**Who it is for**
- A young test house that shakes and tilts vehicle equipment for its customers. Its first jobs are booked, so the first platform must run soon, and wear parts must be obtainable within days.

**What it is**
- A floor-standing hydraulic motion platform with six legs (a Stewart platform) that moves a flat deck in all six directions.

**What it must do**
- Carry 1,500 kg, centred and low on the deck.
- Working heave: 400 mm or more.
- From mid-height, one direction at a time: 150 mm of surge and sway each way, and 12 degrees of roll, pitch and yaw each way.
- Heave at 300 mm/s with the deck level.
- Offer a plain face that holds a 1,500 mm circle; users drill it themselves.

**Where it stands**
- Indoors, on a thick concrete floor, without a pit.
- Bay of 4.5 by 4 m, all connections and motion included.
- Deck no higher than 1,200 mm when parked, for loading.
- The site crane lifts 1,000 kg.

**What it connects to**
- The site's power unit: mineral oil at 160 bar, up to 400 l/min, supply G1 1/2, return G2.
- 24 V controls in a separate cabinet.

**Safety and care**
- Two independent stop channels; either one must stop the deck and hold it.
- The deck must not fall when power, oil supply or a hose fails.
- One person can lower it without power within ten minutes.
- Day-long runs; routine care between runs with ordinary tools.

**Making it**
- Two a year. Middle price: cost matters, but less than a deck that can be trusted.
- Built by a small fluid-power workshop that welds and machines steel. Its cutting table takes plate up to 1,500 mm wide, and its mill takes work up to about 1.5 by 0.7 m.

The designer's answer:

**A low deck with a long lift**

Parked height and heave pull against each other. A single-stage hydraulic leg is always longer than its stroke: with 400 mm of stroke, and room for piston, seals, cushions and a joint at each end, mine comes to 856 mm between joint centres when closed. If the legs stood at 60 degrees, they would take up 856 × sin 60 = 741 mm of height. I lay them at 39 degrees, where they take 543 mm, and the deck top comes to 1,065 mm. At 60 degrees it would be at 1,263 mm, over the limit.

The flat leg costs force. Payload and deck together weigh about 1,955 kg, so each leg carries 19.2 kN / 6 / sin 39.4 = 5.0 kN when level and parked. In return, 400 mm of stroke gives 524 mm of heave. I keep the last 20 mm at each end for cushioning, which leaves 470 mm to work in.

Six separate feet would need six accurate seats on the floor. Three pedestals with two legs each need three. The lower joints lie 918 mm from the centre and the upper ones 649 mm, with the deck's brackets turned 60 degrees from the pedestals, so neighbouring legs lean opposite ways and hold the deck in yaw.

**Bore, oil and speed**

A 63 mm bore with a 40 mm rod pushes 50 kN and pulls 30 kN at 160 bar. At 300 mm/s it drinks 3,117 mm² × 300 = 56 l/min, or 337 l/min for six. An 80 bore would need 543 l/min, more than the site has. A 50 bore would lift the load, but any stopping force would raise 1.6 times the pressure in a shut cap.

Each leg has its own servo valve, rated 40 l/min at 35 bar a land. At 300 mm/s outward the cap land takes 35 × (56/40)² = 69 bar. The rod land and the return line take another 21 bar, counted on the cap's area. About 70 bar, or 22 kN, remains for the load and for losses in stop valve, supply tubes, hoses and locks. I estimate 15 kN on the worst leg with tilt and acceleration together.

A through-rod would give equal speeds both ways, but it needs another 400 mm below the piston. The rod is 42CrMo4, drilled 16 mm for a position probe. Treated as one bare column over the extended 1,256 mm, it buckles at about 156 kN.

**Joints that swing far**

The upper joints roll through 93 degrees and tilt through 72 over all strokes. Ordinary ball ends bind long before that, so every leg end gets a universal joint: a cross block between two cheeks, straddled by a fork. With a cross at both ends the leg must also be able to twist, so I let rod and piston turn in the barrel, up to 31 degrees each way.

The pins are 42CrMo4 (hardening not yet specified) in greased bronze bushes. At full push each bush sees up to 25 kN. That is 25,000 / (30 × 26) = 32 MPa on the journals and 25,000 / (25 × 20) = 50 MPa on the fork pin, to be checked against the bronze's limits for pressure and sliding speed. Upper and lower brackets are the same piece.

**Holding the deck when the oil goes**

A spool valve leaks, so it can't hold a load. A normally closed poppet valve sits on each cap port, and a piloted one in the manifold shuts each rod side. Either stop channel shuts off and dumps the supply and drops all the locks. A pressure switch drops the cap locks at 100 bar, while the servo valves still have control.

Trapped oil would stop a moving deck too hard, so a relief set to 90 bar bridges each cap lock, and a 180 bar relief drains the hose behind it. A burst insert at the cap side's hose port shuts at 75 l/min, and a burst valve guards the rod side's hose. For lowering, a needle passes 2.5 l/min at 15 bar, which is 13 mm/s of leg.

Valves and seals are catalogue items. Manifolds stand behind the pedestals to keep the twelve hoses short. Tubes of 35 × 3 mm run on the floor to one header: a station's 112 l/min flows at 2.8 m/s in the 29 mm bore. The header carries the stop valve with the site's G1 1/2 and G2 ports, and the cable sockets. Sensor, coil and valve leads gather on a board inside each pedestal.

**Weld first, face afterwards**

At two a year there is no tooling to pay back. Plates are laser-cut, beams sawn, round pieces turned, and manifolds and header milled from aluminium. Pedestals, deck and brackets are welded, and welds pull. I therefore face each pedestal head after welding, on a fixture that levels its 30 degree slope, and bore the cheeks in the finished bracket.

The deck is too big for the mill. I weld each bracket pad to its rim beam, cross beam and two ribs first. That frame is about 1.33 m long and fits the mill, and no later seam touches the pad. The 8 mm top is cut in two halves, since the hexagon is 1,732 mm across its flats and the table takes 1,500.

The cap screws onto the barrel and the gland into it, so its bore can be finished from either end after the last weld.

**Putting it up and looking after it**

The base plate goes down first, as a gauge: the pedestals butt against its three ends. Each pedestal stands on 24 M10 anchors. With both legs pushing fully while parked, the outward thrust is 2 × 50 × 0.6 = 60 kN, or 2.5 kN an anchor. Their uplift, shock and fatigue loads are still to be calculated. Then come header, tubes and manifolds, which are flushed before the legs are pinned below. The deck is craned onto props, and each leg is swung up and pinned. Hoses and cables follow. Grease nipples sit at the pin ends.

**Against the brief**

- Payload, 1,500 kg: leg force met when level, with 5 kN a leg against 22 kN left at speed, less those losses. The 15 kN for tilt and acceleration is to be tested, and the strength and fatigue of deck and bracket welds calculated.
- Heave: met, 470 mm between cushions against 400.
- Surge, sway and angles: met. 200 mm or 15 degrees, against 150 and 12, each alone from mid-height, keeps every leg between about 60 and 325 mm of stroke.
- Heave speed: oil flow met, as the legs need at most 300 × 1,067 / 1,256 = 255 mm/s. The pressure losses must still be summed, up and down.
- Deck face: met, 1,732 mm across flats for a 1,500 mm circle, plain.
- Parked height: met, 1,065 mm of 1,200.
- Bay: met. The fixed parts and their cables cover about 3.6 by 3.3 m, and full surge adds about 0.3 m at the rear: 3.9 by 3.3 m of the 4.5 by 4.
- Oil supply: met, 337 of 400 l/min through the required ports. Controls run on 24 V.
- Crane: met. The deck with its brackets is the heaviest lift, about 455 kg of 1,000.
- Stop channels: not fully met. Both channels rely on one lock valve per cap. If it sticks open, its leg sinks, so a second in series must be added.
- Power loss and burst hoses: to be tested.
- Lowering: to be tested. At 13 mm/s a full stroke takes 30 s, so draining six legs in turn, a part of the stroke at a time to keep the deck near level, takes about 3 minutes under full payload. An empty deck sinks more slowly, and opening the rod locks by hand comes on top.
- Day-long running and joint wear: to be tested. Care needs a grease gun with two nozzles, for funnel and cone nipples, hex keys and spanners.
- Wear parts: catalogue seals; the bronze bushes are turned in-house, so spares should be kept. Delivery times are to be confirmed.
- Price: not costed. An early start isn't shown either; both need quotes and delivery dates.

These weak spots stay open. A hard stop in the worst pose may put some 84 kN on one leg, so the payload must be bolted down and the bushes inspected afterwards. Pins, forks, rods and welds must be calculated for it before release. A sound cap hose can draw an estimated 71 l/min, close under the burst insert's 75, so false trips are possible; the insert needs a higher setting that still catches a burst. The welded cheeks may scatter by 0.4 mm each way, so the cross block's 0.15 mm of end play at each end depends on the spot faces cut in them after welding. Laser-cut edges near cables have no edge break and need deburring.

design.py (build123d, millimetres) builds the pieces and their assembly, and ends with product, the parts list, where each made piece names the folder of its shop programs. Its other words: bodies: what moves as one, the first standing still; joins: how the copies of a body hold; joints: a tree, each at 0 in the pose drawn; stops: copies that meet at the end of a range; loops: pins that close a linkage; cables: drawn only; order: each copy with the way it comes from, and how far; show: about six seconds of the product at work; stands: false if it is held, hung or bolted down; mounted: what a wall, door or bench holds; carries: the load of its use; yearly: how many are made in a year; spec: the ratings, loads, sizes and flows of such a product; drives: what moves each axis; tools: tool points with their payload. Part 1 of 3:

FILE: design.py
"""Hydraulic Stewart motion platform: six cylinders on universal joints carry a hexagonal deck."""

import math
from collections import defaultdict

from build123d import *


# ---------------------------------------------------------------- layout
STATIONS = (0, 120, 240)                      # pedestals; the deck's brackets lie half way between
LOW_R, LOW_Z, SLOPE = 913, 284, 30            # lower joints; their journals rise outward
UP_R, UP_Z = 642, 827                         # upper joints, parked
PAIR = 92                                     # each joint from the middle of its bracket
STROKE, CUSHION_L = 400, 20                   # the controller works between the cushions, and creeps through the lower one to park
# From parked, over all strokes; the hinges have no stops of their own, since the pistons' stops bound them
SWINGS = {"lower roll": (-19, 35), "lower tilt": (-18, 30), "rod turn": (-31, 31), "upper tilt": (-40, 32), "upper roll": (-35, 58)}
BAR = 160                                     # supply pressure


def at(angle, r, y=0, z=0):
    """A point at radius r and y to the side, on the ray of that angle."""
    return Vector(r, y, z).rotate(Axis.Z, angle)


LEG = (at(60, UP_R, -PAIR, UP_Z) - at(0, LOW_R, PAIR, LOW_Z)).length

# ---------------------------------------------------------------- threads: major diameter, pitch, tap drill
M3, M4, M5, M6, M8, M10, M16 = (3, 0.5, 2.5), (4, 0.7, 3.3), (5, 0.8, 4.2), (6, 1, 5), (8, 1.25, 6.8), (10, 1.5, 8.5), (16, 2, 14)
M10F, M12, M12F, M16F, M18F, M20F = (10, 1, 9), (12, 1.75, 10.2), (12, 1.5, 10.5), (16, 1.5, 14.5), (18, 1.5, 16.5), (20, 1.5, 18.5)
ROD_THREAD, FORK_THREAD, GLAND_THREAD, CAP_THREAD = (27, 2, 25), (36, 2, 34), (66, 1.5, 64.5), (75, 1.5, 73.5)
G18, G12, G1 = (9.73, 0.907, 8.8), (20.96, 1.814, 19), (33.25, 2.309, 30.5)      # ISO 228 pipe threads
TAPS = {(t[0], t[2]): t for t in (M3, M4, M5, M6, M8, M10, M12, M16, M10F, M12F, M16F, M18F, M20F, G18, G12, G1)}
POINT = 118                                   # drill point
PRESS, CLOSE_IN, RUN = 0.06, 0.05, 0.05       # on a bush's outside; what its bore loses in the press; off a pin
CORD, CORD_W, CORD_DEPTH = 2.65, 3.6, 2       # ISO 3601 O-rings, and their grooves
SEAT_M18, SEAT_M20 = (19.5, 3.4), (21.5, 3.4)  # the O-ring's counterbore at a port's mouth
SEAT_LEAD, SEAT_LEAD_ANGLE = 0.6, 30          # its lead-in, a side; the mouth is wider than the ring
SEAT_LEAD_L = SEAT_LEAD / math.tan(math.radians(SEAT_LEAD_ANGLE))
NECK_M18, NECK_M20 = 15.3, 17.3               # where that ring lies on the sensor or cartridge

# ---------------------------------------------------------------- base plate and pedestals
BASE_R, BASE_T = 745, 25
FOOT_W, FOOT_END, FOOT_T = 620, 1375, 20
BASE_HOLES = [at(a, 708, y) for a in STATIONS for y in (-270, 0, 270)] + [at(a + 60, 590, y) for a in STATIONS for y in (-230, 0, 230)] \
    + [at(a, 270) for a in range(30, 360, 60)]
ANCHOR_R, ANCHOR_PITCH, ANCHOR_HOLE, STUD_H = 845, 100, 12, 65
ANCHOR_ROWS = {280: range(4), 150: range(6), 50: (4, 5)}
ANCHORS = [(ANCHOR_R + ANCHOR_PITCH * k, s * y) for y, ks in ANCHOR_ROWS.items() for k in ks for s in (-1, 1)]
SPARE_HOLES = [(ANCHOR_R + ANCHOR_PITCH * k, s * 280) for k in (4, 5) for s in (-1, 1)]
SINK_D, SINK_HOLE = 22.4, 11                  # for M10 countersunk anchors
WEB_T, WEB_Y, WEB_START, WEB_END, TOE = 12, 100, 812, 1350, 12
GUSSET_R = (895, 1095)
GUSSET_TOP, GUSSET_END, SNIPE = 188, 300, 12
CROSS_W = 2 * WEB_Y - WEB_T
HEAD_L, HEAD_T = 410, 20
CLIP_W, CLIP_T, CLIP_Y = 12, 1, 16            # on the head's outer edge, for the coil cables; its screw stands beside them
WINDOW_W, WINDOW_H, WINDOW_Z = 124, 150, 110  # the pedestal's hollow houses the station board
COVER_W, COVER_H, COVER_T = 160, 186, 4
COVER_SCREWS = [(x, y) for x in (-71, 71) for y in (-84, 84)]
COVER_GLANDS = [(x, y) for y in (-62, -34) for x in (-28, 0, 28)]               # valve, power, valve; coil, pressure switch, coil
WEB_GLANDS = [(-35, 36), (0, 36), (35, 36)]                                     # sensor, signal, sensor
BOARD_W, BOARD_H, BOARD_T, BOARD_Y, SPACER_H, TERMINAL_H = 112, 84, 1.6, 27, 10, 8
BOARD_HOLES = [(x, y) for x in (-51, 51) for y in (-37, 37)]

# ---------------------------------------------------------------- brackets and universal joints
BRACKET, BRACKET_T, PIN_H = 390, 15, 85
BOLTS, BOLT_HOLE, WASHER_T = [(x, y) for x in (-170, 0, 170) for y in (-162, 162)], 17.5, 3.4
DOWELS, DOWEL_D, DOWEL_L = [(s * 60, s * 162) for s in (-1, 1)], 16, 32          # they locate each bracket; the bolts' grip carries its shear
DOWEL_TIGHT, DOWEL_FREE = DOWEL_D - 0.03, DOWEL_D + 0.03                        # reamed: in head or pad, and for the first dowel in the bracket
DOWEL_SLOT = (DOWEL_D + 2, DOWEL_D + 0.1)                                       # the second stands in a slot, which takes up the error in their pitch
DOWEL_ANGLE = math.degrees(math.atan2(DOWELS[1][1], DOWELS[1][0]))
CHEEK_X, CHEEK_T, CHEEK_W = 115, 25, 364      # inner face from the joint's centre
LOBE_R, LOBE_DROP, VALLEY_R = 60, 20, 25
RIB_T, RIB_L, RIB_H, RIB_Y, RIB_TIP = 10, 50, 90, 28, 6
JOURNAL_D, JOURNAL_L, JOURNAL_BUSH = 30, 75, 36
FLANGE_T, END_PLAY = 3, 0.15
SPOT_D, SPOT = 50, 1                          # back-faced through the bore after welding, so that the welds don't set the end play
BLOCK_D, BLOCK_HALF = 70, CHEEK_X + SPOT - FLANGE_T - END_PLAY
SLOT, FORK_D, FORK_W, EYE_R = 56, 100, 92, 30
BLOCK_FLATS, FLAT_HALF = SLOT - 2 * (FLANGE_T + END_PLAY), 56
PIN_D, PIN_L, PIN_BUSH = 25, 96, 31
JOURNAL_SEAT = CHEEK_X + CHEEK_T - JOURNAL_L  # floor of the block's end bores
JOURNAL_LOCK, DOG_D, DOG_L, DOG_HOLE = 85, 5.5, 4, (6, 5)                       # a dog point keys each pin, and a second screw locks it
DOG_SCREW_L, JAM_SCREW_L = 16, 8
GREASE_D = 4

# ---------------------------------------------------------------- cylinder; z runs up the leg from the lower pin
BORE, BARREL_D, ROD_D, ROD_BORE = 63, 75, 40, 16
ROD_FIT, CHROME = 0.04, 0.02                              # the rod is f7 over its hard chrome, and is drawn as ground before plating
FORK_FLOOR, CAP_Z, CAP_END, CAP_D = 72, 88, 200, 88
NECK_W, NECK_Z = 48, 36
CAP_SCREW_R, CAP_SCREWS = 34, [a + b for a in (0, 180) for b in (-23, 23)]
POCKET_D, POCKET_Z, CHAMBER_Z, SPIGOT_H = 50, 112, 126, 4
SENSOR_HEAD, SENSOR_ROOM, PROBE_L = 20, (36, 5), STROKE + 125                   # the lower fork is hollowed under the head
SOCKET_Z, PLUG_H, PLUG_L = 102, 14, 24                    # the sensor's angled plug, under the cap
CAP_PORT_Z, HEAD_PORT_Z, PASSAGE = 133, 615, 10
BLEED_Z, BLEED_ANGLE, BLEED_DEPTH, BLEED_D, BALL_D = 134, 55, 14, 3, 6
BARREL_Z, BARREL_END = 150, 694
BARREL_PILOT, CAP_RING_Z, CAP_THREAD_Z, CAP_THREAD_END, CAP_LOCK_Z = 72, 156, 171, 186, 192
CAP_TORQUE = 600                                          # N m, through a plate on the fork's four screws: 63 kN on the barrel's end
CAP_DOG, CAP_DOG_HOLE, CAP_DOG_SCREW_L = (4, 1.5), (4.1, 1.8), 8                # a dog point keys the cap to the barrel
SEAL_RAMP = (65.5, 4.5)
PISTON_L, PISTON_D = 45, 62.5
PISTON_SEAL, WEAR_BAND = (52, 4.2), (60, 9.7)             # grooves (diameter, width): ISO 7425-1, and for guide tape
WEAR_BAND_Z = (5, PISTON_L - 5 - WEAR_BAND[1])
# A nose on each side of the piston enters a bronze ring in cap or gland and shuts the port off. The oil left behind escapes through
# the gap, which the taper closes by degrees; with its valve hard over, a leg comes in at up to 430 mm/s and lands at 45 to 230, at 350 bar or less.
# The ring floats in its pocket and centres itself on the nose; on the way out it lifts, and the oil passes behind the snap ring through flutes
CUSHION_D, CUSHION_PLAY, CUSHION_TAPER, NOSE_LEAD, NOSE_ROOM = 44, 0.11, (0.1, 14), (0.6, 1.5), 45
FLOAT_D, FLOAT_L, FLOAT_LIFT, FLOAT_POCKET = 54, 6, 0.4, (55, 10)
FLUTE_R, FLUTE, FLUTE_ANGLES = FLOAT_POCKET[0] / 2, (4.5, 8), range(20, 360, 45)  # drilled along the pocket's wall before that is bored
SNAP_BORE, SNAP_T, SNAP_GAP, SNAP_GROOVE = 51.6, 1.5, 8, (56.2, 1.6)            # snap ring SB 55
GLAND_Z = BARREL_Z + PISTON_L + STROKE
GLAND_NECK, GLAND_PILOT_Z, GLAND_THREAD_Z, GLAND_D, GLAND_END, GLAND_BORE = 57, 624, 672, 80, 702, 40.5
GALLERY_Z, GALLERY, GALLERY_HOLE = HEAD_PORT_Z - PASSAGE / 2, (49, 11), 7       # behind the cushion's ring; four holes lead to the head port
GLAND_RING_Z, GLAND_RING = 636, (57.4, 4.8)               # O-ring 57 x 3.5
GUIDE_Z, GUIDE = 626, (43, 25)
ROD_SEAL_Z, ROD_SEAL = (656, 670), (50, 8)                # ISO 5597 grooves
WIPER_Z, WIPER = 694, (48, 5)                             # ISO 6195 groove
GLAND_LOCK_Z, SPANNER_HOLE, GLAND_SPANNER_R = 682, 6, 31
ROD_Z, ROD_LAND, ROD_END = 152, 30, 768                   # the piston's O-ring clears the thread, and climbs a ramp to its land
MAGNET_L = 20                                             # parked, the magnet lies 56 from the sensor's flange, past its null zone
COLLAR_Z, COLLAR_D, COLLAR_H, COLLAR_NECK = 709, 80, 24, 66                     # the collar is the fork's lock nut
YOKE_Z, YOKE_D, YOKE_THROAT, YOKE_WAIST = 744, 80, 72, 52  # the upper fork
COLLAR_THREAD_Z, YOKE_LOCK_Z, YOKE_FLOOR = YOKE_Z - 16, YOKE_Z + 16, ROD_END + 7
ROD_FLATS = (30, 712, 726)                                # across, from, to; they hold the rod while the piston is tightened
COLLAR_FLATS = (60, YOKE_Z - 23, YOKE_Z)                  # they run on into the rim, for a spanner 21.5 thick
TAB_T, TAB_W, TAB_R, TAB_HOLE = 10, 36, 76, 9
TAB_TURN = (90, -90, 90, -90, -50, -90)                   # where each collar's tab stands when its thread is tight
BOSS_D, BOSS_SPIGOT, BOSS_SINK = 34, 16, 3
CAP_BOSS_END, HEAD_BOSS_END, HEAD_BOSS_CONE = 68, 92, (9, 5)
PIPE_X, PIPE_D, PIPE_WALL, PIPE_SOCKET = 66, 18, 4, 9     # the socket's floor from the boss's axis
ELBOW_Z, ELBOW_X, ELBOW_END = 180, 52, 96
STAY_Z, STAY_W, STAY_END = 222, 32, 88
LUG_T, LUG_W, LUG_END, LUG_Z = 12, 60, 68, (208, 643)
LOCK_L, LOCK_W, LOCK_SIDE, LOCK_PORT = 68, 42, 60, 19     # lock valve's block
SHOCK_Y, UNION_L = 40, 26                                 # its relief valve, and the swivel nut under the block
BYPASS_X, BYPASS_Z = 8.5, 20                              # the drilling from the cylinder's port to relief, needle and test point
BURST_Y, BURST_L = 35, 9                                  # the hose-burst insert, at the floor of the hose port
NEEDLE_X, NEEDLE_DEPTH, NEEDLE_SEAT = 12, 24, 3           # the lowering valve

# ---------------------------------------------------------------- deck
DECK_R, DECK_T, RIM_R = 1000, 8, 850                      # from the middle to a corner, and to the rim's face
BEAM_H, BEAM_W, BEAM_WALL, VENT_D = 110, 50, 4, 6
PAD_T, PAD_WINDOW = 20, 130
BEAM_Z = UP_Z + PIN_H + BRACKET_T + PAD_T
CROSS_R, LINK_R, DECK_RIB_Y = UP_R - 170, 300, 100
TAN30, COS30 = math.tan(math.radians(30)), math.cos(math.radians(30))
RIM_L = 2 * (RIM_R - BEAM_W / 2) * TAN30
CROSS_L = 2 * (RIM_R - BEAM_W - CROSS_R / 2) / COS30
LINK_L = 2 * (CROSS_R - BEAM_W / 2 - LINK_R / 2) / COS30
DECK_RIB_L = RIM_R - BEAM_W - CROSS_R - BEAM_W / 2
DOUBLER_W, DOUBLER_H, DOUBLER_T = 110, 86, 10
EYE_L, EYE_H, EYE_T, EYE_HOLE = 66, 66, 12, 26

# ---------------------------------------------------------------- manifolds: x toward the end with the relief valves
MAN_L, MAN_W, MAN_H = 260, 170, 135
STAND_L, STAND_W, STAND_T, RISER, RISER_L, RISER_Y, STAND_ANCHOR = 370, 240, 15, 30, 300, 62, 162
MAN_Z = STAND_T + RISER
MAN_SCREWS = [(x, y) for x in (-112, 112) for y in (-RISER_Y, RISER_Y)]
MANIFOLDS = {0: (1532, -5, -90), 120: (1575, -75, 0), 240: (1575, 20, 0)}       # radius, side, turn
VALVE_Y, VALVE_L, VALVE_W, VALVE_H = 48, 90, 66, 70
VALVE_SCREWS = [(x, y) for x in (-27, 27) for y in (-23, 23)]                   # ISO 4401 size 05
VALVE_PORTS = {"P": (0, 16.7), "A": (-10.3, 1.6), "B": (10.3, 1.6), "T": (-23.8, -9.5)}
P_X, T_X, MAIN_Z, MAIN_D = 7, -83, 36, 24
HOSE_X, WORK_Z, GAUGE_Z, DRAIN_X = (-88, 78), 110, 85, 110
RELIEF_Y, ROD_LOCK_Y, TEST_Y, SPARE_X, SPARE_Y = 15.5, 51, 38.5, 72, 50
CAP_DRAIN_Y = 10                                                                # from a cap line to the drain of its relief valve
TAG_X, TAG_Z, TAG_HOLE = (104, 121), 98, (3, 5)                                 # two small blind holes in the side
SWITCH_AT, SWITCH_L = (-MAN_L / 2, VALVE_PORTS["P"][1] - VALVE_Y, 68), 66       # pressure switch, in the far end face
PILOT_X, PILOT_Y = 94, (-46, 56)                                                # each meets a pressure gallery on its way up
REAMED = (17, 16, 15)                                                           # the lands for the cartridges' seals
CAVITY_MOUTH = [SEAT_M20, (M20F[0], 13.5), (M20F[2], 25)]
CAVITY = CAVITY_MOUTH + [(15, 33), (14.5, 34)]                                  # two-way cartridge, M20 x 1.5
PILOT_CAVITY = CAVITY_MOUTH + [(17, 40), (16.5, 41), (16, 55), (15.5, 58), (15, 66), (14.5, 67)]      # drain, pilot, side and nose
PORT_RING, PORT_RECESS = (12.5, 1.8), 1.4                                       # the O-rings under a servo valve

# ---------------------------------------------------------------- floor tubes and header
TUBE_D, TUBE_WALL, TUBE_BEND, TUBE_GAP = 35, 3, 105, 75
CLAMP_L, CLAMP_W, CLAMP_H, CLAMP_PITCH, CLAMP_SINK = 71, 30, 29, 52, 15         # DIN 3015-1 group 5, each half
CLAMP_PLATE_T, LANES = 8, (-TUBE_GAP / 2, TUBE_GAP / 2)
CLAMP_SCREWS = [(x + s * CLAMP_PITCH / 2, 0) for x in LANES for s in (-1, 1)]
TUBE_Z = CLAMP_PLATE_T + CLAMP_H
PORT_Z = MAN_Z + MAIN_Z
CONNECTOR_SEAT, CONNECTOR_L, ELBOW_SEAT, ELBOW_L = 22, 50, 30, 64               # tube's end and nut's face, from the port or corner
HEADER_X, HEADER_Y, HEADER_L, HEADER_W, HEADER_H = 2250, -55, 345, 220, 150
# A 50 spanner sweeps a radius of 59: the tubes' nuts stand 90 or more apart, and 81 or more above the floor
RETURN_X, PRESSURE_X = HEADER_X + 50, HEADER_X + HEADER_W - 50
LINE_Z, REAR_Y = {RETURN_X: 120, PRESSURE_X: PORT_Z}, {RETURN_X: 165, PRESSURE_X: 250}
BACK_Y, BACK_RISE = 150, (1950, 2110)                                           # where the back tubes lie, and where they climb to their ports
HEADER_ANCHORS, HEADER_SEAT = [(HEADER_X + HEADER_W / 2, y) for y in (30, 205)], 48
INLET_D, OUTLET_D = 38, 46                                                      # 340 l/min at 5 and 3.4 m/s
STOP_L, STOP_W, STOP_H, STOP_SEAT = 220, 120, 110, 90                           # shut-off and dump valve on the header
STOP_SCREWS, STOP_RING, STOP_GROOVE = [(x, y) for x in (-92, 92) for y in (-46, 46)], (53, 3.55), (4.8, 2.8)
G112, G2 = (47.8, 2.309), (59.61, 2.309)                                        # its ports to the power unit, ISO 228, each in a plain face 92 across
PANEL_T, PANEL_W, PANEL_H, PANEL_X, PANEL_Y = 3, 220, 60, 70, 150               # plug panel
PANEL_SCREWS, PANEL_SOCKETS = [(x, 30) for x in (-80, 80)], [(x, 30) for x in range(-90, 91, 30)]
HOSE_END_L, ADAPTER_HEX, ADAPTER_THREAD, HOSE_ELBOW = 66, 10, 12, (25, 20)
HOSE_D, LEAD_D, TRUNK_D = 20, 5, 6


def tapped(thread, depth, drill=None):
    """The steps (diameter, depth) of a tapped hole."""
    return [(thread[0], depth), (thread[2], drill or math.ceil(depth + 2 * thread[1]))]


PLUG_SMALL, PLUG_MID, PORT_HOSE, PORT_TUBE = tapped(G18, 10), tapped(M16F, 13), tapped(G12, 15), tapped(G1, 21)
BLEED = tapped(M8, 12, BLEED_DEPTH)
BALL_DEPTH = BLEED_DEPTH + (M8[2] - BLEED_D) / 2 / math.tan(math.radians(POINT / 2)) - math.sqrt(BALL_D ** 2 - BLEED_D ** 2) / 2
X, Y, Z = Vector(1, 0, 0), Vector(0, 1, 0), Vector(0, 0, 1)

# Drillings (mouth, outward direction, steps, what closes it)
END, SIDE = MAN_L / 2, MAN_W / 2
CAP_LINE_Y = {s: s * VALVE_Y + 7 for s in (-1, 1)}
MANIFOLD_HOLES = [
    *[((x, s * SIDE, MAIN_Z), Y * s, PORT_TUBE + [(MAIN_D, SIDE + 1)], "tube") for x in (P_X, T_X) for s in (-1, 1)],
    *[((x, s * VALVE_Y + y, MAN_H), Z, [(PASSAGE, MAN_H - (MAIN_Z if port in "PT" else WORK_Z - 3))], None)
      for s in (-1, 1) for port, (x, y) in VALVE_PORTS.items()],
    *[((x, s * VALVE_Y + y, MAN_H), Z, tapped(M6, 13, 15), None) for s in (-1, 1) for x, y in VALVE_SCREWS],
    # return links
    *[((-END, s * VALVE_Y + VALVE_PORTS["T"][1], MAIN_Z), -X, PLUG_MID + [(13, END + VALVE_PORTS["T"][0])], "Port plug") for s in (-1, 1)],
    # port A to the cap-side hose and to the nose of that line's relief valve, whose side drains down into the return link
    *[((-END, y, WORK_Z), -X, CAVITY + [(13, END + VALVE_PORTS["A"][0] - 1)], "Cap relief valve") for y in CAP_LINE_Y.values()],
    *[((-DRAIN_X, y - CAP_DRAIN_Y, MAN_H), Z, tapped(M12F, 13, MAN_H - MAIN_Z + 3), "Flush plug") for y in CAP_LINE_Y.values()],
    *[((HOSE_X[0], s * SIDE, WORK_Z), Y * s, PORT_HOSE + [(12, SIDE - abs(y))], "Hose elbow") for s, y in CAP_LINE_Y.items()],
    # port B to the rod lock's nose; its side opens to the rod-side hose and to that line's relief valve, and the supply pilots it open
    *[((END, s * ROD_LOCK_Y, WORK_Z), X, PILOT_CAVITY + [(13, END - VALVE_PORTS["B"][0])], "Rod lock") for s in (-1, 1)],
    *[((HOSE_X[1], s * SIDE, WORK_Z), Y * s, PORT_HOSE + [(PASSAGE, SIDE - RELIEF_Y)], "Hose elbow") for s in (-1, 1)],
    *[((END, s * RELIEF_Y, WORK_Z), X, CAVITY + [(13, END - HOSE_X[1] + 6)], "Relief valve") for s in (-1, 1)],
    *[((PILOT_X, y, 0), -Z, tapped(M12F, 13, WORK_Z - 5), "Flush plug") for y in PILOT_Y],
    # the drain of these four cartridges
    *[((DRAIN_X, s * SIDE, WORK_Z), Y * s, [PLUG_SMALL[0], (G18[2], SIDE)], "Gauge plug") for s in (-1, 1)],
    ((DRAIN_X - 1, 33, MAN_H), Z, [PLUG_SMALL[0], (G18[2], MAN_H - GAUGE_Z)], "Gauge plug"),
    ((END, TEST_Y, GAUGE_Z), X, [(M18F[0], 13), (M18F[2], END - VALVE_PORTS["T"][0])], "Test point"),
    # the pressure switch reads the supply where it rises to a servo valve
    (SWITCH_AT, -X, PLUG_MID + [(13, END)], "Pressure switch"),
    # gauge ports, and a spare pressure port for an accumulator
    ((END, -TEST_Y, GAUGE_Z), X, [(M18F[0], 13), (M18F[2], END)], "Test point"),
    ((VALVE_PORTS["P"][0], SIDE, GAUGE_Z + 5), Y, PLUG_MID + [(G18[2], 24)], "Port plug"),
    ((HOSE_X[1], SIDE, GAUGE_Z - 7), Y, [PLUG_SMALL[0], (G18[2], SIDE - TEST_Y)], "Gauge plug"),
    ((T_X, SIDE, GAUGE_Z - 7), Y, [PLUG_SMALL[0], (G18[2], SIDE - 27)], "Gauge plug"),
    ((T_X + 2, 30, 0), -Z, [PLUG_SMALL[0], (G18[2], GAUGE_Z - 5)], "Gauge plug"),
    ((SPARE_X, SIDE, MAIN_Z), Y, PORT_TUBE + [(MAIN_D, SIDE - SPARE_Y + 8)], "Main plug"),
    ((END, SPARE_Y, MAIN_Z), X, PLUG_MID + [(13, END)], "Port plug"),
    *[((x, y, 0), -Z, tapped(M10, 18), None) for x, y in MAN_SCREWS],
    *[((x, SIDE, TAG_Z), Y, [TAG_HOLE], None) for x in TAG_X],
]
BRANCH_Y = {PRESSURE_X: MANIFOLDS[0][1] - P_X, RETURN_X: MANIFOLDS[0][1] - T_X}
STOP_AT = Vector(HEADER_X + HEADER_W / 2, BRANCH_Y[RETURN_X], HEADER_H)
STOP_PORTS = [(Vector(x - STOP_AT.X, 0), d, thread) for x, d, thread in ((PRESSURE_X, INLET_D, G112), (RETURN_X, OUTLET_D, G2))]
HEADER_HOLES = [
    *[((x, HEADER_Y, z), -Y, PORT_TUBE + [(MAIN_D, REAR_Y[RETURN_X] - HEADER_Y + 14)], "Tube connector") for x, z in LINE_Z.items()],
    ((PRESSURE_X, HEADER_Y + HEADER_L, PORT_Z), Y, PORT_TUBE + [(MAIN_D, HEADER_Y + HEADER_L - REAR_Y[RETURN_X])], "Main plug"),
    *[((HEADER_X, y, PORT_Z), -X, PORT_TUBE + [(MAIN_D, x - HEADER_X)], "Tube connector") for x, y in BRANCH_Y.items()],
    *[((HEADER_X, y, LINE_Z[x]), -X, PORT_TUBE + [(MAIN_D, x - HEADER_X)], "Tube connector") for x, y in REAR_Y.items()],
    *[(tuple(STOP_AT + p), Z, [(d, HEADER_H - PORT_Z + MAIN_D / 2 + 2)], None) for p, d, _ in STOP_PORTS],
    *[(tuple(STOP_AT + Vector(x, y)), Z, tapped(M12, 24), None) for x, y in STOP_SCREWS],
    *[((HEADER_X + HEADER_W, PANEL_Y + x, y), X, tapped(M6, 14), None) for x, y in PANEL_SCREWS],
]
CAP_HOLES = [
    *[(at(a, CAP_SCREW_R, 0, CAP_Z), -Z, tapped(M8, 16, 19)) for a in CAP_SCREWS],
    (at(0, CAP_D / 2, 0, CAP_PORT_Z), X, [(PASSAGE, CAP_D / 2 - 18)]),
    (at(180, CAP_D / 2, 0, SOCKET_Z), -X, tapped(M12F, 12, CAP_D / 2 - 20)),
    (at(BLEED_ANGLE, CAP_D / 2, 0, BLEED_Z), at(BLEED_ANGLE, 1), BLEED + [(BLEED_D, CAP_D / 2 - 22)]),
    (at(180, CAP_D / 2, 0, CAP_LOCK_Z), -X, tapped(M6, 9, 11)),
]
LOCK_HOLES = [
    ((0, 0, LOCK_L), Z, CAVITY + [(PASSAGE, LOCK_L - 14)]),
    ((0, 0, 0), -Z, tapped(G12, 14.8, BYPASS_Z + 5)),
    ((0, LOCK_SIDE, LOCK_L - LOCK_PORT), Y, tapped(G12, 14.8, LOCK_SIDE - BURST_Y)),
    # the relief valve bridges lock and burst insert: from the cylinder's port to its side, and from its nose to the hose
    ((0, SHOCK_Y, 0), -Z, CAVITY + [(8, LOCK_L - LOCK_PORT)]),
    ((BYPASS_X, -LOCK_W / 2, BYPASS_Z), -Y, [PLUG_SMALL[0], (G18[2], LOCK_W / 2 + SHOCK_Y + 4)]),
    # so does the needle: its seat opens from the same drilling, and its chamber into the hose port
    ((NEEDLE_X, SHOCK_Y, LOCK_L), Z, tapped(M10F, 10, NEEDLE_DEPTH)),
]
NEEDLE_HOLE = ((NEEDLE_X, SHOCK_Y, LOCK_L - NEEDLE_DEPTH), Z, [(NEEDLE_SEAT, LOCK_L - NEEDLE_DEPTH - BYPASS_Z)])
BURST_HOLE = ((0, BURST_Y, LOCK_L - LOCK_PORT), Y, tapped(M18F, BURST_L + 3, 21) + [(PASSAGE, BURST_Y - 4)])


def corner(a, offset_a, b, offset_b):
    """Where two floor lines cross; each lies square to its angle, at an offset from the middle."""
    u, v = at(a, 1), at(b, 1)
    det = u.X * v.Y - u.Y * v.X
    return Vector((offset_a * v.Y - offset_b * u.Y) / det, (offset_b * u.X - offset_a * v.X) / det, TUBE_Z)


# The corners of the long tubes, from the manifold's elbow to the header. Lane 0 is the return, lane 1 the pressure line.
FRONT_LINES = ((330, 474), (300, 825), (270, 490), (305, 1322), (270, 330))
BACK_LINES = ((30, 395), (60, 700), (90, 395), (45, 1320))
STUB_REACH = 390                              # from a manifold's middle to its inner elbow
ELBOW_Y = {240: MANIFOLDS[240][1] + STUB_REACH, 120: MANIFOLDS[120][1] - STUB_REACH}
JOG_R = (1385, 1240)


def elbow_point(station, lane):
    y = ELBOW_Y[station]
    return at(station, MANIFOLDS[station][0] + (T_X, P_X)[lane], y + math.copysign(lane * TUBE_GAP, y), PORT_Z)


def tube_path(station, lane):
    lines = [(a, offset + lane * TUBE_GAP) for a, offset in (FRONT_LINES if station == 240 else BACK_LINES)]
    start, inward, x = elbow_point(station, lane), at(station, -1), (RETURN_X, PRESSURE_X)[lane]
    points = [start + inward * ELBOW_SEAT, start + inward * (-start.dot(inward) - JOG_R[0]), corner(station, JOG_R[1], *lines[0])]
    points += [corner(*a, *b) for a, b in zip(lines, lines[1:])]
    if station == 240:
        return points + [Vector(x, y, LINE_Z[x]) for y in (points[-1].Y, HEADER_Y - CONNECTOR_SEAT)]
    y = BACK_Y + lane * TUBE_GAP
    points += [corner(*lines[-1], 90, y), Vector(BACK_RISE[0], y, TUBE_Z)]
    return points + [Vector(along, REAR_Y[x], LINE_Z[x]) for along in (BACK_RISE[1], HEADER_X - CONNECTOR_SEAT)]


def stub_length(lane):
    return STUB_REACH + lane * TUBE_GAP - SIDE - CONNECTOR_SEAT - ELBOW_SEAT


BRANCH_L = HEADER_X - MANIFOLDS[0][0] - SIDE - 2 * CONNECTOR_SEAT
CLAMPS = [(FRONT_LINES[0], -1185), (FRONT_LINES[1], -130), (FRONT_LINES[2], 980), (FRONT_LINES[3], 1150),
          (BACK_LINES[0], 1020), (BACK_LINES[1], 45), (BACK_LINES[2], -1150), (BACK_LINES[3], -1000)]      # the line, and the place along it
TIES = [(FRONT_LINES[0], -1090), (FRONT_LINES[1], -400), (FRONT_LINES[1], -200), (FRONT_LINES[1], -40), (FRONT_LINES[1], 300),
        (FRONT_LINES[2], 905), (FRONT_LINES[2], 1060), (FRONT_LINES[2], 1400), (FRONT_LINES[2], 1530),
        (BACK_LINES[1], 360), (BACK_LINES[1], 150), (BACK_LINES[1], -30), (BACK_LINES[1], -300), (BACK_LINES[2], -1380)]
BUNDLE_D, TIE_T, TIE_W = 19, 1.2, 5
BUNDLE = (TUBE_D + BUNDLE_D) / 2 * math.sqrt(0.5)         # the cables lie inboard of the tube's crown


def head_underside(r):
    """Height of the pedestal head's underside above the foot."""
    slope = math.radians(SLOPE)
    return LOW_Z - (PIN_H + BRACKET_T + HEAD_T) / math.cos(slope) + (r - LOW_R) * math.tan(slope) - FOOT_T


# ================================================================ sketches and cutters
UP = (Align.CENTER, Align.CENTER, Align.MIN)
DOWN = (Align.CENTER, Align.CENTER, Align.MAX)


def half_section(points):
    """The (radius, z) outline of a round piece."""
    with BuildSketch(Plane.XZ) as section:
        Polygon(*points, align=None)
    return section.sketch


def hexagon(flats, z=0):
    with BuildSketch(Plane.XY.offset(z)) as section:
        RegularPolygon(flats / 2, 6, major_radius=False)
    return section.sketch


def groove(r, z, size):
    """The four corners of a groove (diameter, width) that starts at z in a face of radius r."""
    return [(r, z), (size[0] / 2, z), (size[0] / 2, z + size[1]), (r, z + size[1])]


def facing(point, way):
    return Plane(origin=Vector(point), z_dir=Vector(way)).location


def drilling(point, way, steps):
    """What drills and taps take out below a mouth; each drill leaves its point."""
    cone, r = math.tan(math.radians(POINT / 2)), steps[0][0] / 2
    outline = [(0, 1), (r + SEAT_LEAD, 1), (r + SEAT_LEAD, 0), (r, -SEAT_LEAD_L)] if steps[0] == SEAT_M20 else [(0, 1), (r, 1)]
    for (d, depth), (inner, _) in zip(steps, steps[1:] + [(0, 0)]):
        flat = (d, inner) in TAPS or d > 25 or (d, depth) == SEAT_M20
        outline += [(d / 2, -depth), (inner / 2, -depth - (0 if flat else (d - inner) / 2 / cone))]
    with BuildPart() as cutter:
        revolve(half_section(outline), Axis.Z)
    return facing(point, way) * cutter.part


def turned(outline):
    with BuildPart() as piece:
        revolve(half_section(outline), Axis.Z)
    return piece.part


def beside_flats(across, start, end):
    """What is milled off a round piece to leave two spanner flats, square to y."""
    with BuildPart() as cutter:
        with Locations(*[(0, s * (across + FORK_D) / 2, start) for s in (-1, 1)]):
            Box(FORK_D, FORK_D, end - start, align=UP)
    return cutter.part


def plate(sketch, thickness, holes=()):
    """A cut plate, with the holes (x, y, diameter) that are drilled or bored afterwards."""
    with BuildPart() as piece:
        extrude(sketch, thickness, dir=Z)
        for x, y, d in holes:
            with Locations((x, y)):
                Hole(d / 2)
    return piece.part


# ================================================================ base plate and pedestal
def base_outline():
    with BuildSketch() as outline:
        Polygon(*[at(a, BASE_R, s * FOOT_W / 2) for a in STATIONS for s in (-1, 1)], align=None)
    return outline.sketch


def make_base_plate():
    with BuildPart() as base:
        extrude(base_outline(), BASE_T)
        with Locations(*[p + Z * BASE_T for p in BASE_HOLES]):
            CounterSinkHole(SINK_HOLE / 2, SINK_D / 2, counter_sink_angle=90)
    return base.part


def foot_outline():
    with BuildSketch() as outline:
        with Locations(((BASE_R + FOOT_END) / 2, 0)):
            Rectangle(FOOT_END - BASE_R, FOOT_W)
    return outline.sketch


def make_pedestal_foot():
    return plate(foot_outline(), FOOT_T, [(x, y, ANCHOR_HOLE) for x, y in ANCHORS + SPARE_HOLES])


def web_outline():
    top = LOW_R + 232
    with BuildSketch() as outline:
        Polygon((WEB_START, 0), (WEB_END, 0), (WEB_END, TOE), (top, head_underside(top)), (WEB_START, head_underside(WEB_START)), align=None)
    return outline.sketch


def make_long_web():
    return plate(web_outline(), WEB_T)


def gusset_outline(r):
    root, high = WEB_Y + WEB_T / 2, head_underside(r - WEB_T / 2)
    with BuildSketch() as outline:
        Polygon((root + SNIPE, 0), (GUSSET_END, 0), (GUSSET_END, TOE), (GUSSET_TOP, high), (root + SNIPE, high), (root, high - SNIPE), (root, SNIPE), align=None)
    return outline.sketch


def make_low_gusset():
    return plate(gusset_outline(GUSSET_R[0]), WEB_T)


def make_high_gusset():
    return plate(gusset_outline(GUSSET_R[1]), WEB_T)


def cross_web_outline(r, window=False):
    with BuildSketch() as outline:
        Rectangle(CROSS_W, head_underside(r - WEB_T / 2), align=(Align.CENTER, Align.MIN))
        chamfer(outline.vertices().group_by(Axis.Y)[0], SNIPE)
        if window:
            with Locations((0, WINDOW_Z)):
                RectangleRounded(WINDOW_W, WINDOW_H, 8, mode=Mode.SUBTRACT)
    return outline.sketch


def make_inner_web():
    return plate(cross_web_outline(GUSSET_R[0]), WEB_T, [(x, y, M12F[0]) for x, y in WEB_GLANDS])


def make_outer_web():
    return plate(cross_web_outline(GUSSET_R[1], True), WEB_T, [(x, WINDOW_Z + y, M5[0]) for x, y in COVER_SCREWS])


def rectangle(length, width, radius=3, holes=()):
    with BuildSketch() as outline:
        RectangleRounded(length, width, radius)
        for x, y, d in holes:
            with Locations((x, y)):
                Circle(d / 2, mode=Mode.SUBTRACT)
    return outline.sketch


SEAT_HOLES = [(x, y, M16[0]) for x, y in BOLTS] + [(x, y, DOWEL_TIGHT) for x, y in DOWELS]


def head_outline():
    return rectangle(HEAD_L, BRACKET)


CLIP_HOLE = ((HEAD_L / 2, CLIP_Y, HEAD_T / 2), X, tapped(M5, 12))


def make_pedestal_head():
    """The bracket's seat is faced flat, and then drilled, when the pedestal has been welded."""
    with BuildPart() as head:
        add(plate(head_outline(), HEAD_T, SEAT_HOLES))
        add(drilling(*CLIP_HOLE), mode=Mode.SUBTRACT)
    return head.part


def cover_outline():
    return rectangle(COVER_W, COVER_H, 6, [(x, y, 5.5) for x, y in COVER_SCREWS])


def make_board_cover():
    return plate(cover_outline(), COVER_T, [(x, y, M12F[0]) for x, y in COVER_GLANDS] + [(x, BOARD_Y + y, M3[0]) for x, y in BOARD_HOLES])


def make_station_board():
    return plate(rectangle(BOARD_W, BOARD_H, 2), BOARD_T, [(x, y, 3.2) for x, y in BOARD_HOLES])


# ================================================================ bracket and universal joint
def bracket_outline():
    return rectangle(BRACKET, BRACKET)


def make_bracket_plate():
    """Its back is faced and its holes are finished after welding; the cheeks are then bored from these."""
    with BuildPart() as bracket:
        add(plate(bracket_outline(), BRACKET_T, [(x, y, BOLT_HOLE) for x, y in BOLTS] + [(*DOWELS[0], DOWEL_FREE)]))
        with BuildSketch():
            with Locations(DOWELS[1]):
                SlotOverall(*DOWEL_SLOT, rotation=DOWEL_ANGLE)
        extrude(amount=BRACKET_T, mode=Mode.SUBTRACT)
    return bracket.part


def cheek_outline():
    """Two lobes whose flanks run out to the plate's edge; y = 0 lies on the plate."""
    centre = Vector(PAIR, PIN_H - LOBE_DROP)
    toe = Vector(CHEEK_W / 2, 0) - centre
    flank = math.degrees(math.atan2(toe.Y, toe.X) + math.acos(LOBE_R / toe.length))
    outer, inner = centre + at(flank, LOBE_R), centre + at(180 - flank, LOBE_R)
    half = inner.X - VALLEY_R * math.cos(math.radians(flank))
    dip = inner.Y - half / math.tan(math.radians(flank))
    left = lambda p: Vector(-p.X, p.Y)
    with BuildSketch() as outline:
        with BuildLine():
            Polyline(left(outer), (-CHEEK_W / 2, 0), (CHEEK_W / 2, 0), outer)
            for side in (lambda p: p, left):
                ThreePointArc(side(outer), side(centre + Y * LOBE_R), side(inner))
                Line(side(inner), side(Vector(inner.X - half, dip)))
            RadiusArc((half - inner.X, dip), (inner.X - half, dip), -VALLEY_R)
        make_face()
    return outline.sketch


def make_cheek():
    with BuildPart() as cheek:
        extrude(cheek_outline(), CHEEK_T, dir=Z)
        with Locations(*[facing((s * PAIR, PIN_H, 0), -Z) for s in (-1, 1)]):
            CounterBoreHole(JOURNAL_BUSH / 2, SPOT_D / 2, SPOT)
    return cheek.part


def rib_outline():
    with BuildSketch() as outline:
        Polygon((RIB_TIP, 0), (RIB_L, 0), (RIB_L, RIB_TIP), (RIB_TIP, RIB_H), (0, RIB_H), (0, RIB_TIP), align=None)
    return outline.sketch


def make_cheek_rib():
    return plate(rib_outline(), RIB_T)


def bush_profile(bore, seat, flange, length):
    """A flanged bush before pressing: the flange lies below z = 0, and both its rim and the nose have a lead-in."""
    r, outer = (bore + CLOSE_IN) / 2, (seat + PRESS) / 2
    return {"outside": [(flange / 2 - 1.5, -FLANGE_T), (flange / 2, 1.5 - FLANGE_T), (flange / 2, 0), (outer, 0), (outer, length - 1.5), (outer - 0.5, length)],
            "inside": [(r + 0.5, -FLANGE_T), (r, 0.5 - FLANGE_T), (r, length - 0.5), (r + 0.5, length)]}


def closed(profile):
    """Outside and inside both run upward; a solid piece has no inside."""
    outside = profile["outside"]
    return outside + profile.get("inside", [(0, outside[0][1]), (0, outside[-1][1])])[::-1]


CHEEK_BUSH = bush_profile(JOURNAL_D, JOURNAL_BUSH, 48, CHEEK_T - SPOT)
FORK_BUSH = bush_profile(PIN_D, PIN_BUSH, 42, (FORK_W - SLOT) / 2)


def make_cheek_bush():
    return turned(closed(CHEEK_BUSH))


def make_fork_bush():
    return turned(closed(FORK_BUSH))


BLOCK_END = {"outside": [(BLOCK_D / 2, 0), (BLOCK_D / 2, BLOCK_HALF - 2), (BLOCK_D / 2 - 2, BLOCK_HALF)],
             "inside": [(0, JOURNAL_SEAT), (JOURNAL_D / 2, JOURNAL_SEAT), (JOURNAL_D / 2, BLOCK_HALF - 1), (JOURNAL_D / 2 + 1, BLOCK_HALF)]}
BLOCK_SCREWS = [((0, BLOCK_D / 2, s * JOURNAL_LOCK), Y) for s in (-1, 1)] + [((BLOCK_D / 2, 0, 0), X)]


def make_cross_block():
    """Along z, on the journals; the fork pin crosses it along y."""
    with BuildPart() as block:
        revolve(half_section([(0, 0)] + BLOCK_END["outside"] + BLOCK_END["inside"][::-1]), Axis.Z)
        mirror(about=Plane.XY)
        with Locations(*[(0, s * (BLOCK_FLATS + BLOCK_D) / 2, 0) for s in (-1, 1)]):
            Box(BLOCK_D, BLOCK_D, 2 * FLAT_HALF, mode=Mode.SUBTRACT)
        with Locations(*[facing((0, s * BLOCK_FLATS / 2, 0), Y * s) for s in (-1, 1)]):
            CounterSinkHole(PIN_D / 2, PIN_D / 2 + 0.5, counter_sink_angle=90)
        with Locations(*[facing(p, way) for p, way in BLOCK_SCREWS]):
            Hole(M8[0] / 2, BLOCK_D / 2 - 8)
    return block.part


def pin_outline(d, length):
    r = (d - RUN) / 2
    return [(r - 0.7, 0), (r, 2), (r, length - 2), (r - 0.7, length)]


JOURNAL, FORK_PIN = {"outside": pin_outline(JOURNAL_D, JOURNAL_L)}, {"outside": pin_outline(PIN_D, PIN_L)}
JOURNAL_HOLES = [((0, 0, JOURNAL_L), Z, tapped(M6, 8, 16)), ((JOURNAL_D / 2, 0, JOURNAL_L - 13), X, [(GREASE_D, JOURNAL_D / 2)]),
                 ((JOURNAL_D / 2, 0, JOURNAL_LOCK - JOURNAL_SEAT), X, [DOG_HOLE])]
GREASE_WAY = tapped(M6, 8, PIN_L / 2 + 1)     # right through the fork pin, so that either nipple feeds both bushes
FORK_PIN_HOLES = [((0, 0, PIN_L), Z, GREASE_WAY), ((0, 0, 0), -Z, GREASE_WAY),
                  *[((PIN_D / 2, 0, z), X, [(GREASE_D, PIN_D / 2)]) for z in (13, PIN_L - 13)], ((-PIN_D / 2, 0, PIN_L / 2), -X, [DOG_HOLE])]


def drilled(outline, holes):
    with BuildPart() as piece:
        revolve(half_section(outline), Axis.Z)
        for hole in holes:
            add(drilling(*hole[:3]), mode=Mode.SUBTRACT)
    return piece.part


def make_journal_pin():
    return drilled(closed(JOURNAL), JOURNAL_HOLES)


def make_fork_pin():
    return drilled(closed(FORK_PIN), FORK_PIN_HOLES)


# ================================================================ forks: the pin lies along y at z = 0, the body toward +z
SENSOR_FLOOR = POCKET_Z - SENSOR_HEAD - SENSOR_ROOM[1]
LOWER_FORK = {"outside": [(FORK_D / 2, -EYE_R - 1), (FORK_D / 2, 30), (CAP_D / 2, FORK_FLOOR - 6), (CAP_D / 2, CAP_Z), (POCKET_D / 2 - 0.05, CAP_Z),
                          (POCKET_D / 2 - 0.05, CAP_Z + SPIGOT_H - 1), (POCKET_D / 2 - 1, CAP_Z + SPIGOT_H)],
              "inside": [(0, -EYE_R - 1), (0, SENSOR_FLOOR), (SENSOR_ROOM[0] / 2, SENSOR_FLOOR), (SENSOR_ROOM[0] / 2, CAP_Z + SPIGOT_H)]}
YOKE_L, YOKE_RELIEF = LEG - YOKE_Z, (LEG - YOKE_FLOOR, (FORK_THREAD[0] + 0.5, 5))
UPPER_FORK = {"outside": [(FORK_D / 2, -EYE_R - 1), (FORK_D / 2, 52), (YOKE_D / 2, YOKE_L - 8), (YOKE_D / 2 - 4, YOKE_L)],
              "inside": [(0, -EYE_R - 1), (0, LEG - YOKE_FLOOR), *groove(FORK_THREAD[0] / 2, *YOKE_RELIEF)[1:], (FORK_THREAD[0] / 2, YOKE_L)]}
YOKE_HOLE = ((YOKE_D / 2 + 3, 0, LEG - YOKE_LOCK_Z), X, tapped(M6, 28, 30))

def lower_ear_outline():
    """Eye, neck, and a sweep out to the flange."""
    eye = at(25, EYE_R)
    with BuildSketch() as outline:
        with BuildLine():
            ThreePointArc((-eye.X, eye.Y), (0, -EYE_R), eye)
            for s in (-1, 1):
                ThreePointArc((s * eye.X, eye.Y), (s * NECK_W / 2, NECK_Z), (s * FORK_D / 2, FORK_FLOOR - 2))
            Polyline((-FORK_D / 2, FORK_FLOOR - 2), (-FORK_D / 2, 2 * CAP_Z), (FORK_D / 2, 2 * CAP_Z), (FORK_D / 2, FORK_FLOOR - 2))
        make_face()
    return outline.sketch


def upper_ear_outline():
    """The waist lets the cross block pass at the full tilt."""
    eye, sweep_r, root = at(4, EYE_R), (FORK_D - YOKE_WAIST) / 2, YOKE_THROAT - 8
    with BuildSketch() as outline:
        with BuildLine():
            ThreePointArc((-eye.X, eye.Y), (0, -EYE_R), eye)
            for s in (-1, 1):
                Line((s * eye.X, eye.Y), (s * YOKE_WAIST / 2, root))
                RadiusArc((s * YOKE_WAIST / 2, root), (s * FORK_D / 2, root + sweep_r), s * sweep_r)
            top = root + sweep_r
            Polyline((-FORK_D / 2, top), (-FORK_D / 2, 2 * YOKE_L), (FORK_D / 2, 2 * YOKE_L), (FORK_D / 2, top))
        make_face()
    return outline.sketch


def fork(profile, ears, throat, radius):
    with BuildPart() as body:
        revolve(half_section(closed(profile)), Axis.Z)
        extrude(Plane.XZ * ears, FORK_W / 2, both=True, mode=Mode.INTERSECT)
        with BuildSketch(Plane.YZ):
            with Locations((0, throat)):
                RectangleRounded(SLOT, 2 * FORK_D, radius, align=(Align.CENTER, Align.MAX))
        extrude(amount=FORK_D, both=True, mode=Mode.SUBTRACT)
        with Locations(Plane.XZ):
            Hole(PIN_BUSH / 2)
    return body.part


LOWER_SLOT_R, UPPER_SLOT_R = 8.5, 25


def make_lower_fork():
    with BuildPart() as lower:
        add(fork(LOWER_FORK, lower_ear_outline(), FORK_FLOOR, LOWER_SLOT_R))
        with Locations(*[at(a, CAP_SCREW_R, 0, CAP_Z) for a in CAP_SCREWS]):
            Hole(4.5, CAP_Z - FORK_FLOOR + 1)
    return lower.part


def make_upper_fork():
    with BuildPart() as upper:
        add(fork(UPPER_FORK, upper_ear_outline(), YOKE_THROAT, UPPER_SLOT_R))
        add(drilling(*YOKE_HOLE), mode=Mode.SUBTRACT)
    return upper.part


# ================================================================ cylinder
SNAP_DEPTH = FLOAT_POCKET[1] - FLOAT_L - FLOAT_LIFT - SNAP_GROOVE[1]


def float_pocket(face, sense):
    """The pocket of a cushion ring, with its snap ring's groove, from the face at which the piston lands inward."""
    r, depth = FLOAT_POCKET[0] / 2, FLOAT_POCKET[1]
    return [(radius, face + sense * z) for radius, z in ((r, 0), *groove(r, SNAP_DEPTH, SNAP_GROOVE), (r, depth), (NOSE_ROOM / 2, depth))]


def flutes(face, outward):
    return [(at(a, FLUTE_R, 0, face), outward, [FLUTE]) for a in FLUTE_ANGLES]


def make_cushion_ring():
    """Either face seals on the pocket's floor."""
    return ring(CUSHION_D, FLOAT_D, FLOAT_L)


CAP_PILOT = BARREL_PILOT / 2
CAP_GALLERY, CAP_RING = (CHAMBER_Z + 1, (POCKET_D, 9)), (CAP_RING_Z, (BARREL_PILOT + 2 * CORD_DEPTH, CORD_W))
CAP_RELIEF = (CAP_THREAD_Z - 5, (CAP_THREAD[0] + 0.4, 5))
CAP_POCKET = [(POCKET_D / 2 + 0.5, CAP_Z), (POCKET_D / 2, CAP_Z + 0.5), (POCKET_D / 2, POCKET_Z)]
SENSOR_SEAT = [(SEAT_M18[0] / 2 + SEAT_LEAD, POCKET_Z), (SEAT_M18[0] / 2, POCKET_Z + SEAT_LEAD_L), (SEAT_M18[0] / 2, POCKET_Z + SEAT_M18[1]),
               (M18F[0] / 2, POCKET_Z + SEAT_M18[1])]
CAP_CUSHION = [*float_pocket(BARREL_Z, -1)[::-1], (CAP_PILOT, BARREL_Z)]
CAP_MOUTH = [(BARREL_D / 2 + 0.15, CAP_THREAD_END), (BARREL_D / 2 + 0.15, CAP_END - 0.5), (BARREL_D / 2 + 0.65, CAP_END)]
CAP = {"outside": [(CAP_D / 2 - 0.5, CAP_Z), (CAP_D / 2, CAP_Z + 0.5), (CAP_D / 2, CAP_END - 3), (CAP_D / 2 - 3, CAP_END)],
       "inside": [*CAP_POCKET, *SENSOR_SEAT, (M18F[0] / 2, CHAMBER_Z), (NOSE_ROOM / 2, CHAMBER_Z), *groove(NOSE_ROOM / 2, *CAP_GALLERY), *CAP_CUSHION,
                  *groove(CAP_PILOT, *CAP_RING), *groove(CAP_PILOT, *CAP_RELIEF)[:3], (CAP_THREAD[0] / 2, CAP_THREAD_Z), (CAP_THREAD[0] / 2, CAP_THREAD_END), *CAP_MOUTH]}


def make_cap():
    """Cap and barrel are a numbered pair: the barrel's holes are set out from this port, with the cap tightened home on it."""
    with BuildPart() as cap:
        add(drilled(closed(CAP), CAP_HOLES + flutes(BARREL_Z, Z)))
        add(drilling((CAP_D / 2, 0, CAP_PORT_Z), X, [(BOSS_SPIGOT, BOSS_SINK)]), mode=Mode.SUBTRACT)
    return cap.part


BARREL_RELIEF = (GLAND_THREAD_Z - 4, (GLAND_THREAD[0] + 0.4, 4))
BARREL_THREAD = (CAP_THREAD_Z - 2, CAP_THREAD_END + 3)
BARREL = {"outside": [(CAP_PILOT - 1, BARREL_Z), (CAP_PILOT - 0.02, BARREL_Z + 3), (CAP_PILOT - 0.02, BARREL_THREAD[0]), (BARREL_D / 2, BARREL_THREAD[0] + 1.5),
                      (BARREL_D / 2, BARREL_END)],
          "inside": [(SEAL_RAMP[0] / 2, BARREL_Z), (BORE / 2, BARREL_Z + SEAL_RAMP[1]), (BORE / 2, GLAND_THREAD_Z - 9), (GLAND_THREAD[2] / 2, GLAND_THREAD_Z - 5),
                     *groove(GLAND_THREAD[2] / 2, *BARREL_RELIEF)[:3], (GLAND_THREAD[0] / 2, GLAND_THREAD_Z), (GLAND_THREAD[0] / 2, BARREL_END)]}
BARREL_HOLES = [((BARREL_D / 2, 0, HEAD_PORT_Z), X, [(BOSS_SPIGOT, BOSS_SINK), (PASSAGE, 10)]), ((-BARREL_D / 2, 0, CAP_LOCK_Z), -X, [CAP_DOG_HOLE])]


def make_barrel():
    with BuildPart() as barrel:
        add(drilled(closed(BARREL), BARREL_HOLES))
        with Locations(facing((BARREL_D / 2, 0, GLAND_LOCK_Z), X)):
            Hole(M6[0] / 2, 8)
    return barrel.part


def boss_profile(length, end=(1, 1)):
    """A weld-on port: spigot, weld bevel and body; z = 0 lies on the tube's crown."""
    return {"outside": [(BOSS_SPIGOT / 2 - 0.1, 0.5 - BOSS_SINK), (BOSS_SPIGOT / 2 - 0.1, 0), (BOSS_D / 2 - 2, 0), (BOSS_D / 2, 2),
                        (BOSS_D / 2, length - end[1]), (BOSS_D / 2 - end[0], length)]}


CAP_BOSS_L, HEAD_BOSS_L, ELBOW_BOSS_L = CAP_BOSS_END - CAP_D / 2, HEAD_BOSS_END - BARREL_D / 2, ELBOW_END - ELBOW_X
CAP_BOSS, HEAD_BOSS = boss_profile(CAP_BOSS_L), boss_profile(HEAD_BOSS_L, HEAD_BOSS_CONE)
PIPE_ELBOW = {"outside": [(BOSS_D / 2 - 1, 0), (BOSS_D / 2, 1), (BOSS_D / 2, ELBOW_BOSS_L - 1), (BOSS_D / 2 - 1, ELBOW_BOSS_L)]}
PIPE_WAY = [(PIPE_D + 0.5, BOSS_D / 2 - PIPE_SOCKET), (PASSAGE, BOSS_D / 2)]
CAP_BOSS_HOLES = [((0, 0, CAP_BOSS_L), Z, tapped(G12, 14.8, 17.6) + [(PASSAGE, CAP_BOSS_L + 4)])]
HEAD_BOSS_HOLES = [((0, 0, -BOSS_SINK), -Z, [(PASSAGE, PIPE_X - BARREL_D / 2 + BOSS_SINK + 3)]),
                   ((BOSS_D / 2, 0, PIPE_X - BARREL_D / 2), X, PIPE_WAY), ((0, 0, HEAD_BOSS_L), Z, BLEED + [(BLEED_D, 23)])]
PIPE_ELBOW_HOLES = [((0, 0, ELBOW_BOSS_L), Z, tapped(G12, 14.8, 17.6) + [(PASSAGE, ELBOW_END - PIPE_X + 3)]), ((BOSS_D / 2, 0, PIPE_X - ELBOW_X), X, PIPE_WAY)]
PIPE_L = HEAD_PORT_Z - ELBOW_Z - 2 * PIPE_SOCKET
ELBOW_FLATS = (30, ELBOW_BOSS_L - 16, ELBOW_BOSS_L)


def make_cap_boss():
    return drilled(closed(CAP_BOSS), CAP_BOSS_HOLES)


def make_head_boss():
    return drilled(closed(HEAD_BOSS), HEAD_BOSS_HOLES)


def make_pipe_elbow():
    with BuildPart() as elbow:
        add(drilled(closed(PIPE_ELBOW), PIPE_ELBOW_HOLES))
        add(beside_flats(*ELBOW_FLATS), mode=Mode.SUBTRACT)
    return elbow.part


def ring(bore, outside, length):
    with BuildPart() as piece:
        with BuildSketch():
            Circle(outside / 2)
            Circle(bore / 2, mode=Mode.SUBTRACT)
        extrude(amount=length)
    return piece.part


def make_feed_pipe():
    return ring(PIPE_D - 2 * PIPE_WALL, PIPE_D, PIPE_L)


def saddle_outline(seat_d, width, end, radius, hole_r, hole_d):
    """A tab that stands on a round body, along x."""
    with BuildSketch() as outline:
        Rectangle(end, width, align=(Align.MIN, Align.CENTER))
        fillet(outline.vertices().group_by(Axis.X)[-1], radius)
        Circle(seat_d / 2 + 0.1, mode=Mode.SUBTRACT)
        with Locations((hole_r, 0)):
            Circle(hole_d / 2, mode=Mode.SUBTRACT)
    return outline.sketch


def stay_outline():
    return saddle_outline(BARREL_D, STAY_W, STAY_END, 10, PIPE_X, PIPE_D + 0.3)


def barrel_lug_outline():
    return saddle_outline(BARREL_D, LUG_W, LUG_END, 4, 53, 10)


def collar_tab_outline():
    return saddle_outline(COLLAR_D, TAB_W, TAB_R + TAB_W / 2, TAB_W / 2 - 1, TAB_R, TAB_HOLE)


def make_pipe_stay():
    return plate(stay_outline(), TAB_T)


def make_barrel_lug():
    return plate(barrel_lug_outline(), LUG_T)


def make_collar_tab():
    return plate(collar_tab_outline(), TAB_T)


PISTON_SEAL_Z = (PISTON_L - PISTON_SEAL[1]) / 2
PISTON_GROOVES = [(WEAR_BAND_Z[0], WEAR_BAND), (PISTON_SEAL_Z, PISTON_SEAL), (WEAR_BAND_Z[1], WEAR_BAND)]
PISTON_THREAD, PISTON_FLOOR, PROBE_HOLE, PISTON_TOP = (-2, 44), -7, 14, PISTON_L + CUSHION_L
PISTON_RING, PISTON_LOCK_Z = (56, (ROD_LAND + 2 * CORD_DEPTH, CORD_W)), WEAR_BAND_Z[0] + WEAR_BAND[1] / 2
NOSE_R, PISTON_BORE = (CUSHION_D - CUSHION_PLAY) / 2, (ROD_LAND + RUN) / 2


def cushion_nose(root, sense):
    """From its tip to the piston's face at z = root."""
    tip, length = NOSE_R - CUSHION_TAPER[0], CUSHION_TAPER[1]
    return [(r, root + sense * z) for r, z in ((tip - NOSE_LEAD[0], CUSHION_L), (tip, CUSHION_L - NOSE_LEAD[1]), (NOSE_R, CUSHION_L - length), (NOSE_R, 0))]


PISTON = {"outside": [*cushion_nose(0, -1), (PISTON_D / 2 - 1, 0), (PISTON_D / 2, 1), *[p for z, size in PISTON_GROOVES for p in groove(PISTON_D / 2, z, size)],
                      (PISTON_D / 2, PISTON_L - 1), (PISTON_D / 2 - 1, PISTON_L), *cushion_nose(PISTON_L, 1)[::-1]],
          "inside": [(PROBE_HOLE / 2, -CUSHION_L), (PROBE_HOLE / 2, PISTON_FLOOR), (ROD_THREAD[2] / 2, PISTON_FLOOR), (ROD_THREAD[2] / 2, PISTON_THREAD[0]),
                     *[(ROD_THREAD[0] / 2, z) for z in PISTON_THREAD], (PISTON_BORE, PISTON_THREAD[1]), *groove(PISTON_BORE, *PISTON_RING),
                     (PISTON_BORE, PISTON_TOP - 0.5), (PISTON_BORE + 0.5, PISTON_TOP)]}
PISTON_HOLES = [*[(at(a, 14.5, 0, -CUSHION_L), -Z, [(8, 8)]) for a in (90, 270)], ((PISTON_D / 2, 0, PISTON_LOCK_Z), X, tapped(M6, 21, 23))]


def make_piston():
    """Screws against the rod's shoulder with a pin spanner; a set screw under the wear band on the cap's side locks it."""
    return drilled(closed(PISTON), PISTON_HOLES)


ROD_SHOULDER, ROD_THREAD_END, ROD_R = BARREL_Z + PISTON_TOP, BARREL_Z + PISTON_THREAD[1] + 2, (ROD_D - ROD_FIT) / 2 - CHROME
MAGNET_PORT, ROD_PLUG_PORT = tapped(M18F, MAGNET_L + 3, MAGNET_L + 7), tapped(M18F, 15, 19)
ROD_FOOT = [(ROD_THREAD[0] / 2 - 1.5, ROD_Z), (ROD_THREAD[0] / 2, ROD_Z + 1.5), (ROD_THREAD[0] / 2, ROD_THREAD_END + 3), (ROD_LAND / 2 - 0.02, ROD_THREAD_END + 7),
            (ROD_LAND / 2 - 0.02, ROD_SHOULDER), (ROD_R - 0.5, ROD_SHOULDER), (ROD_R, ROD_SHOULDER + 0.5)]
ROD_TIP = [(ROD_R, ROD_FLATS[1] - 6), (FORK_THREAD[0] / 2, ROD_FLATS[1]), (FORK_THREAD[0] / 2, ROD_END - 1.5), (FORK_THREAD[0] / 2 - 1.5, ROD_END)]
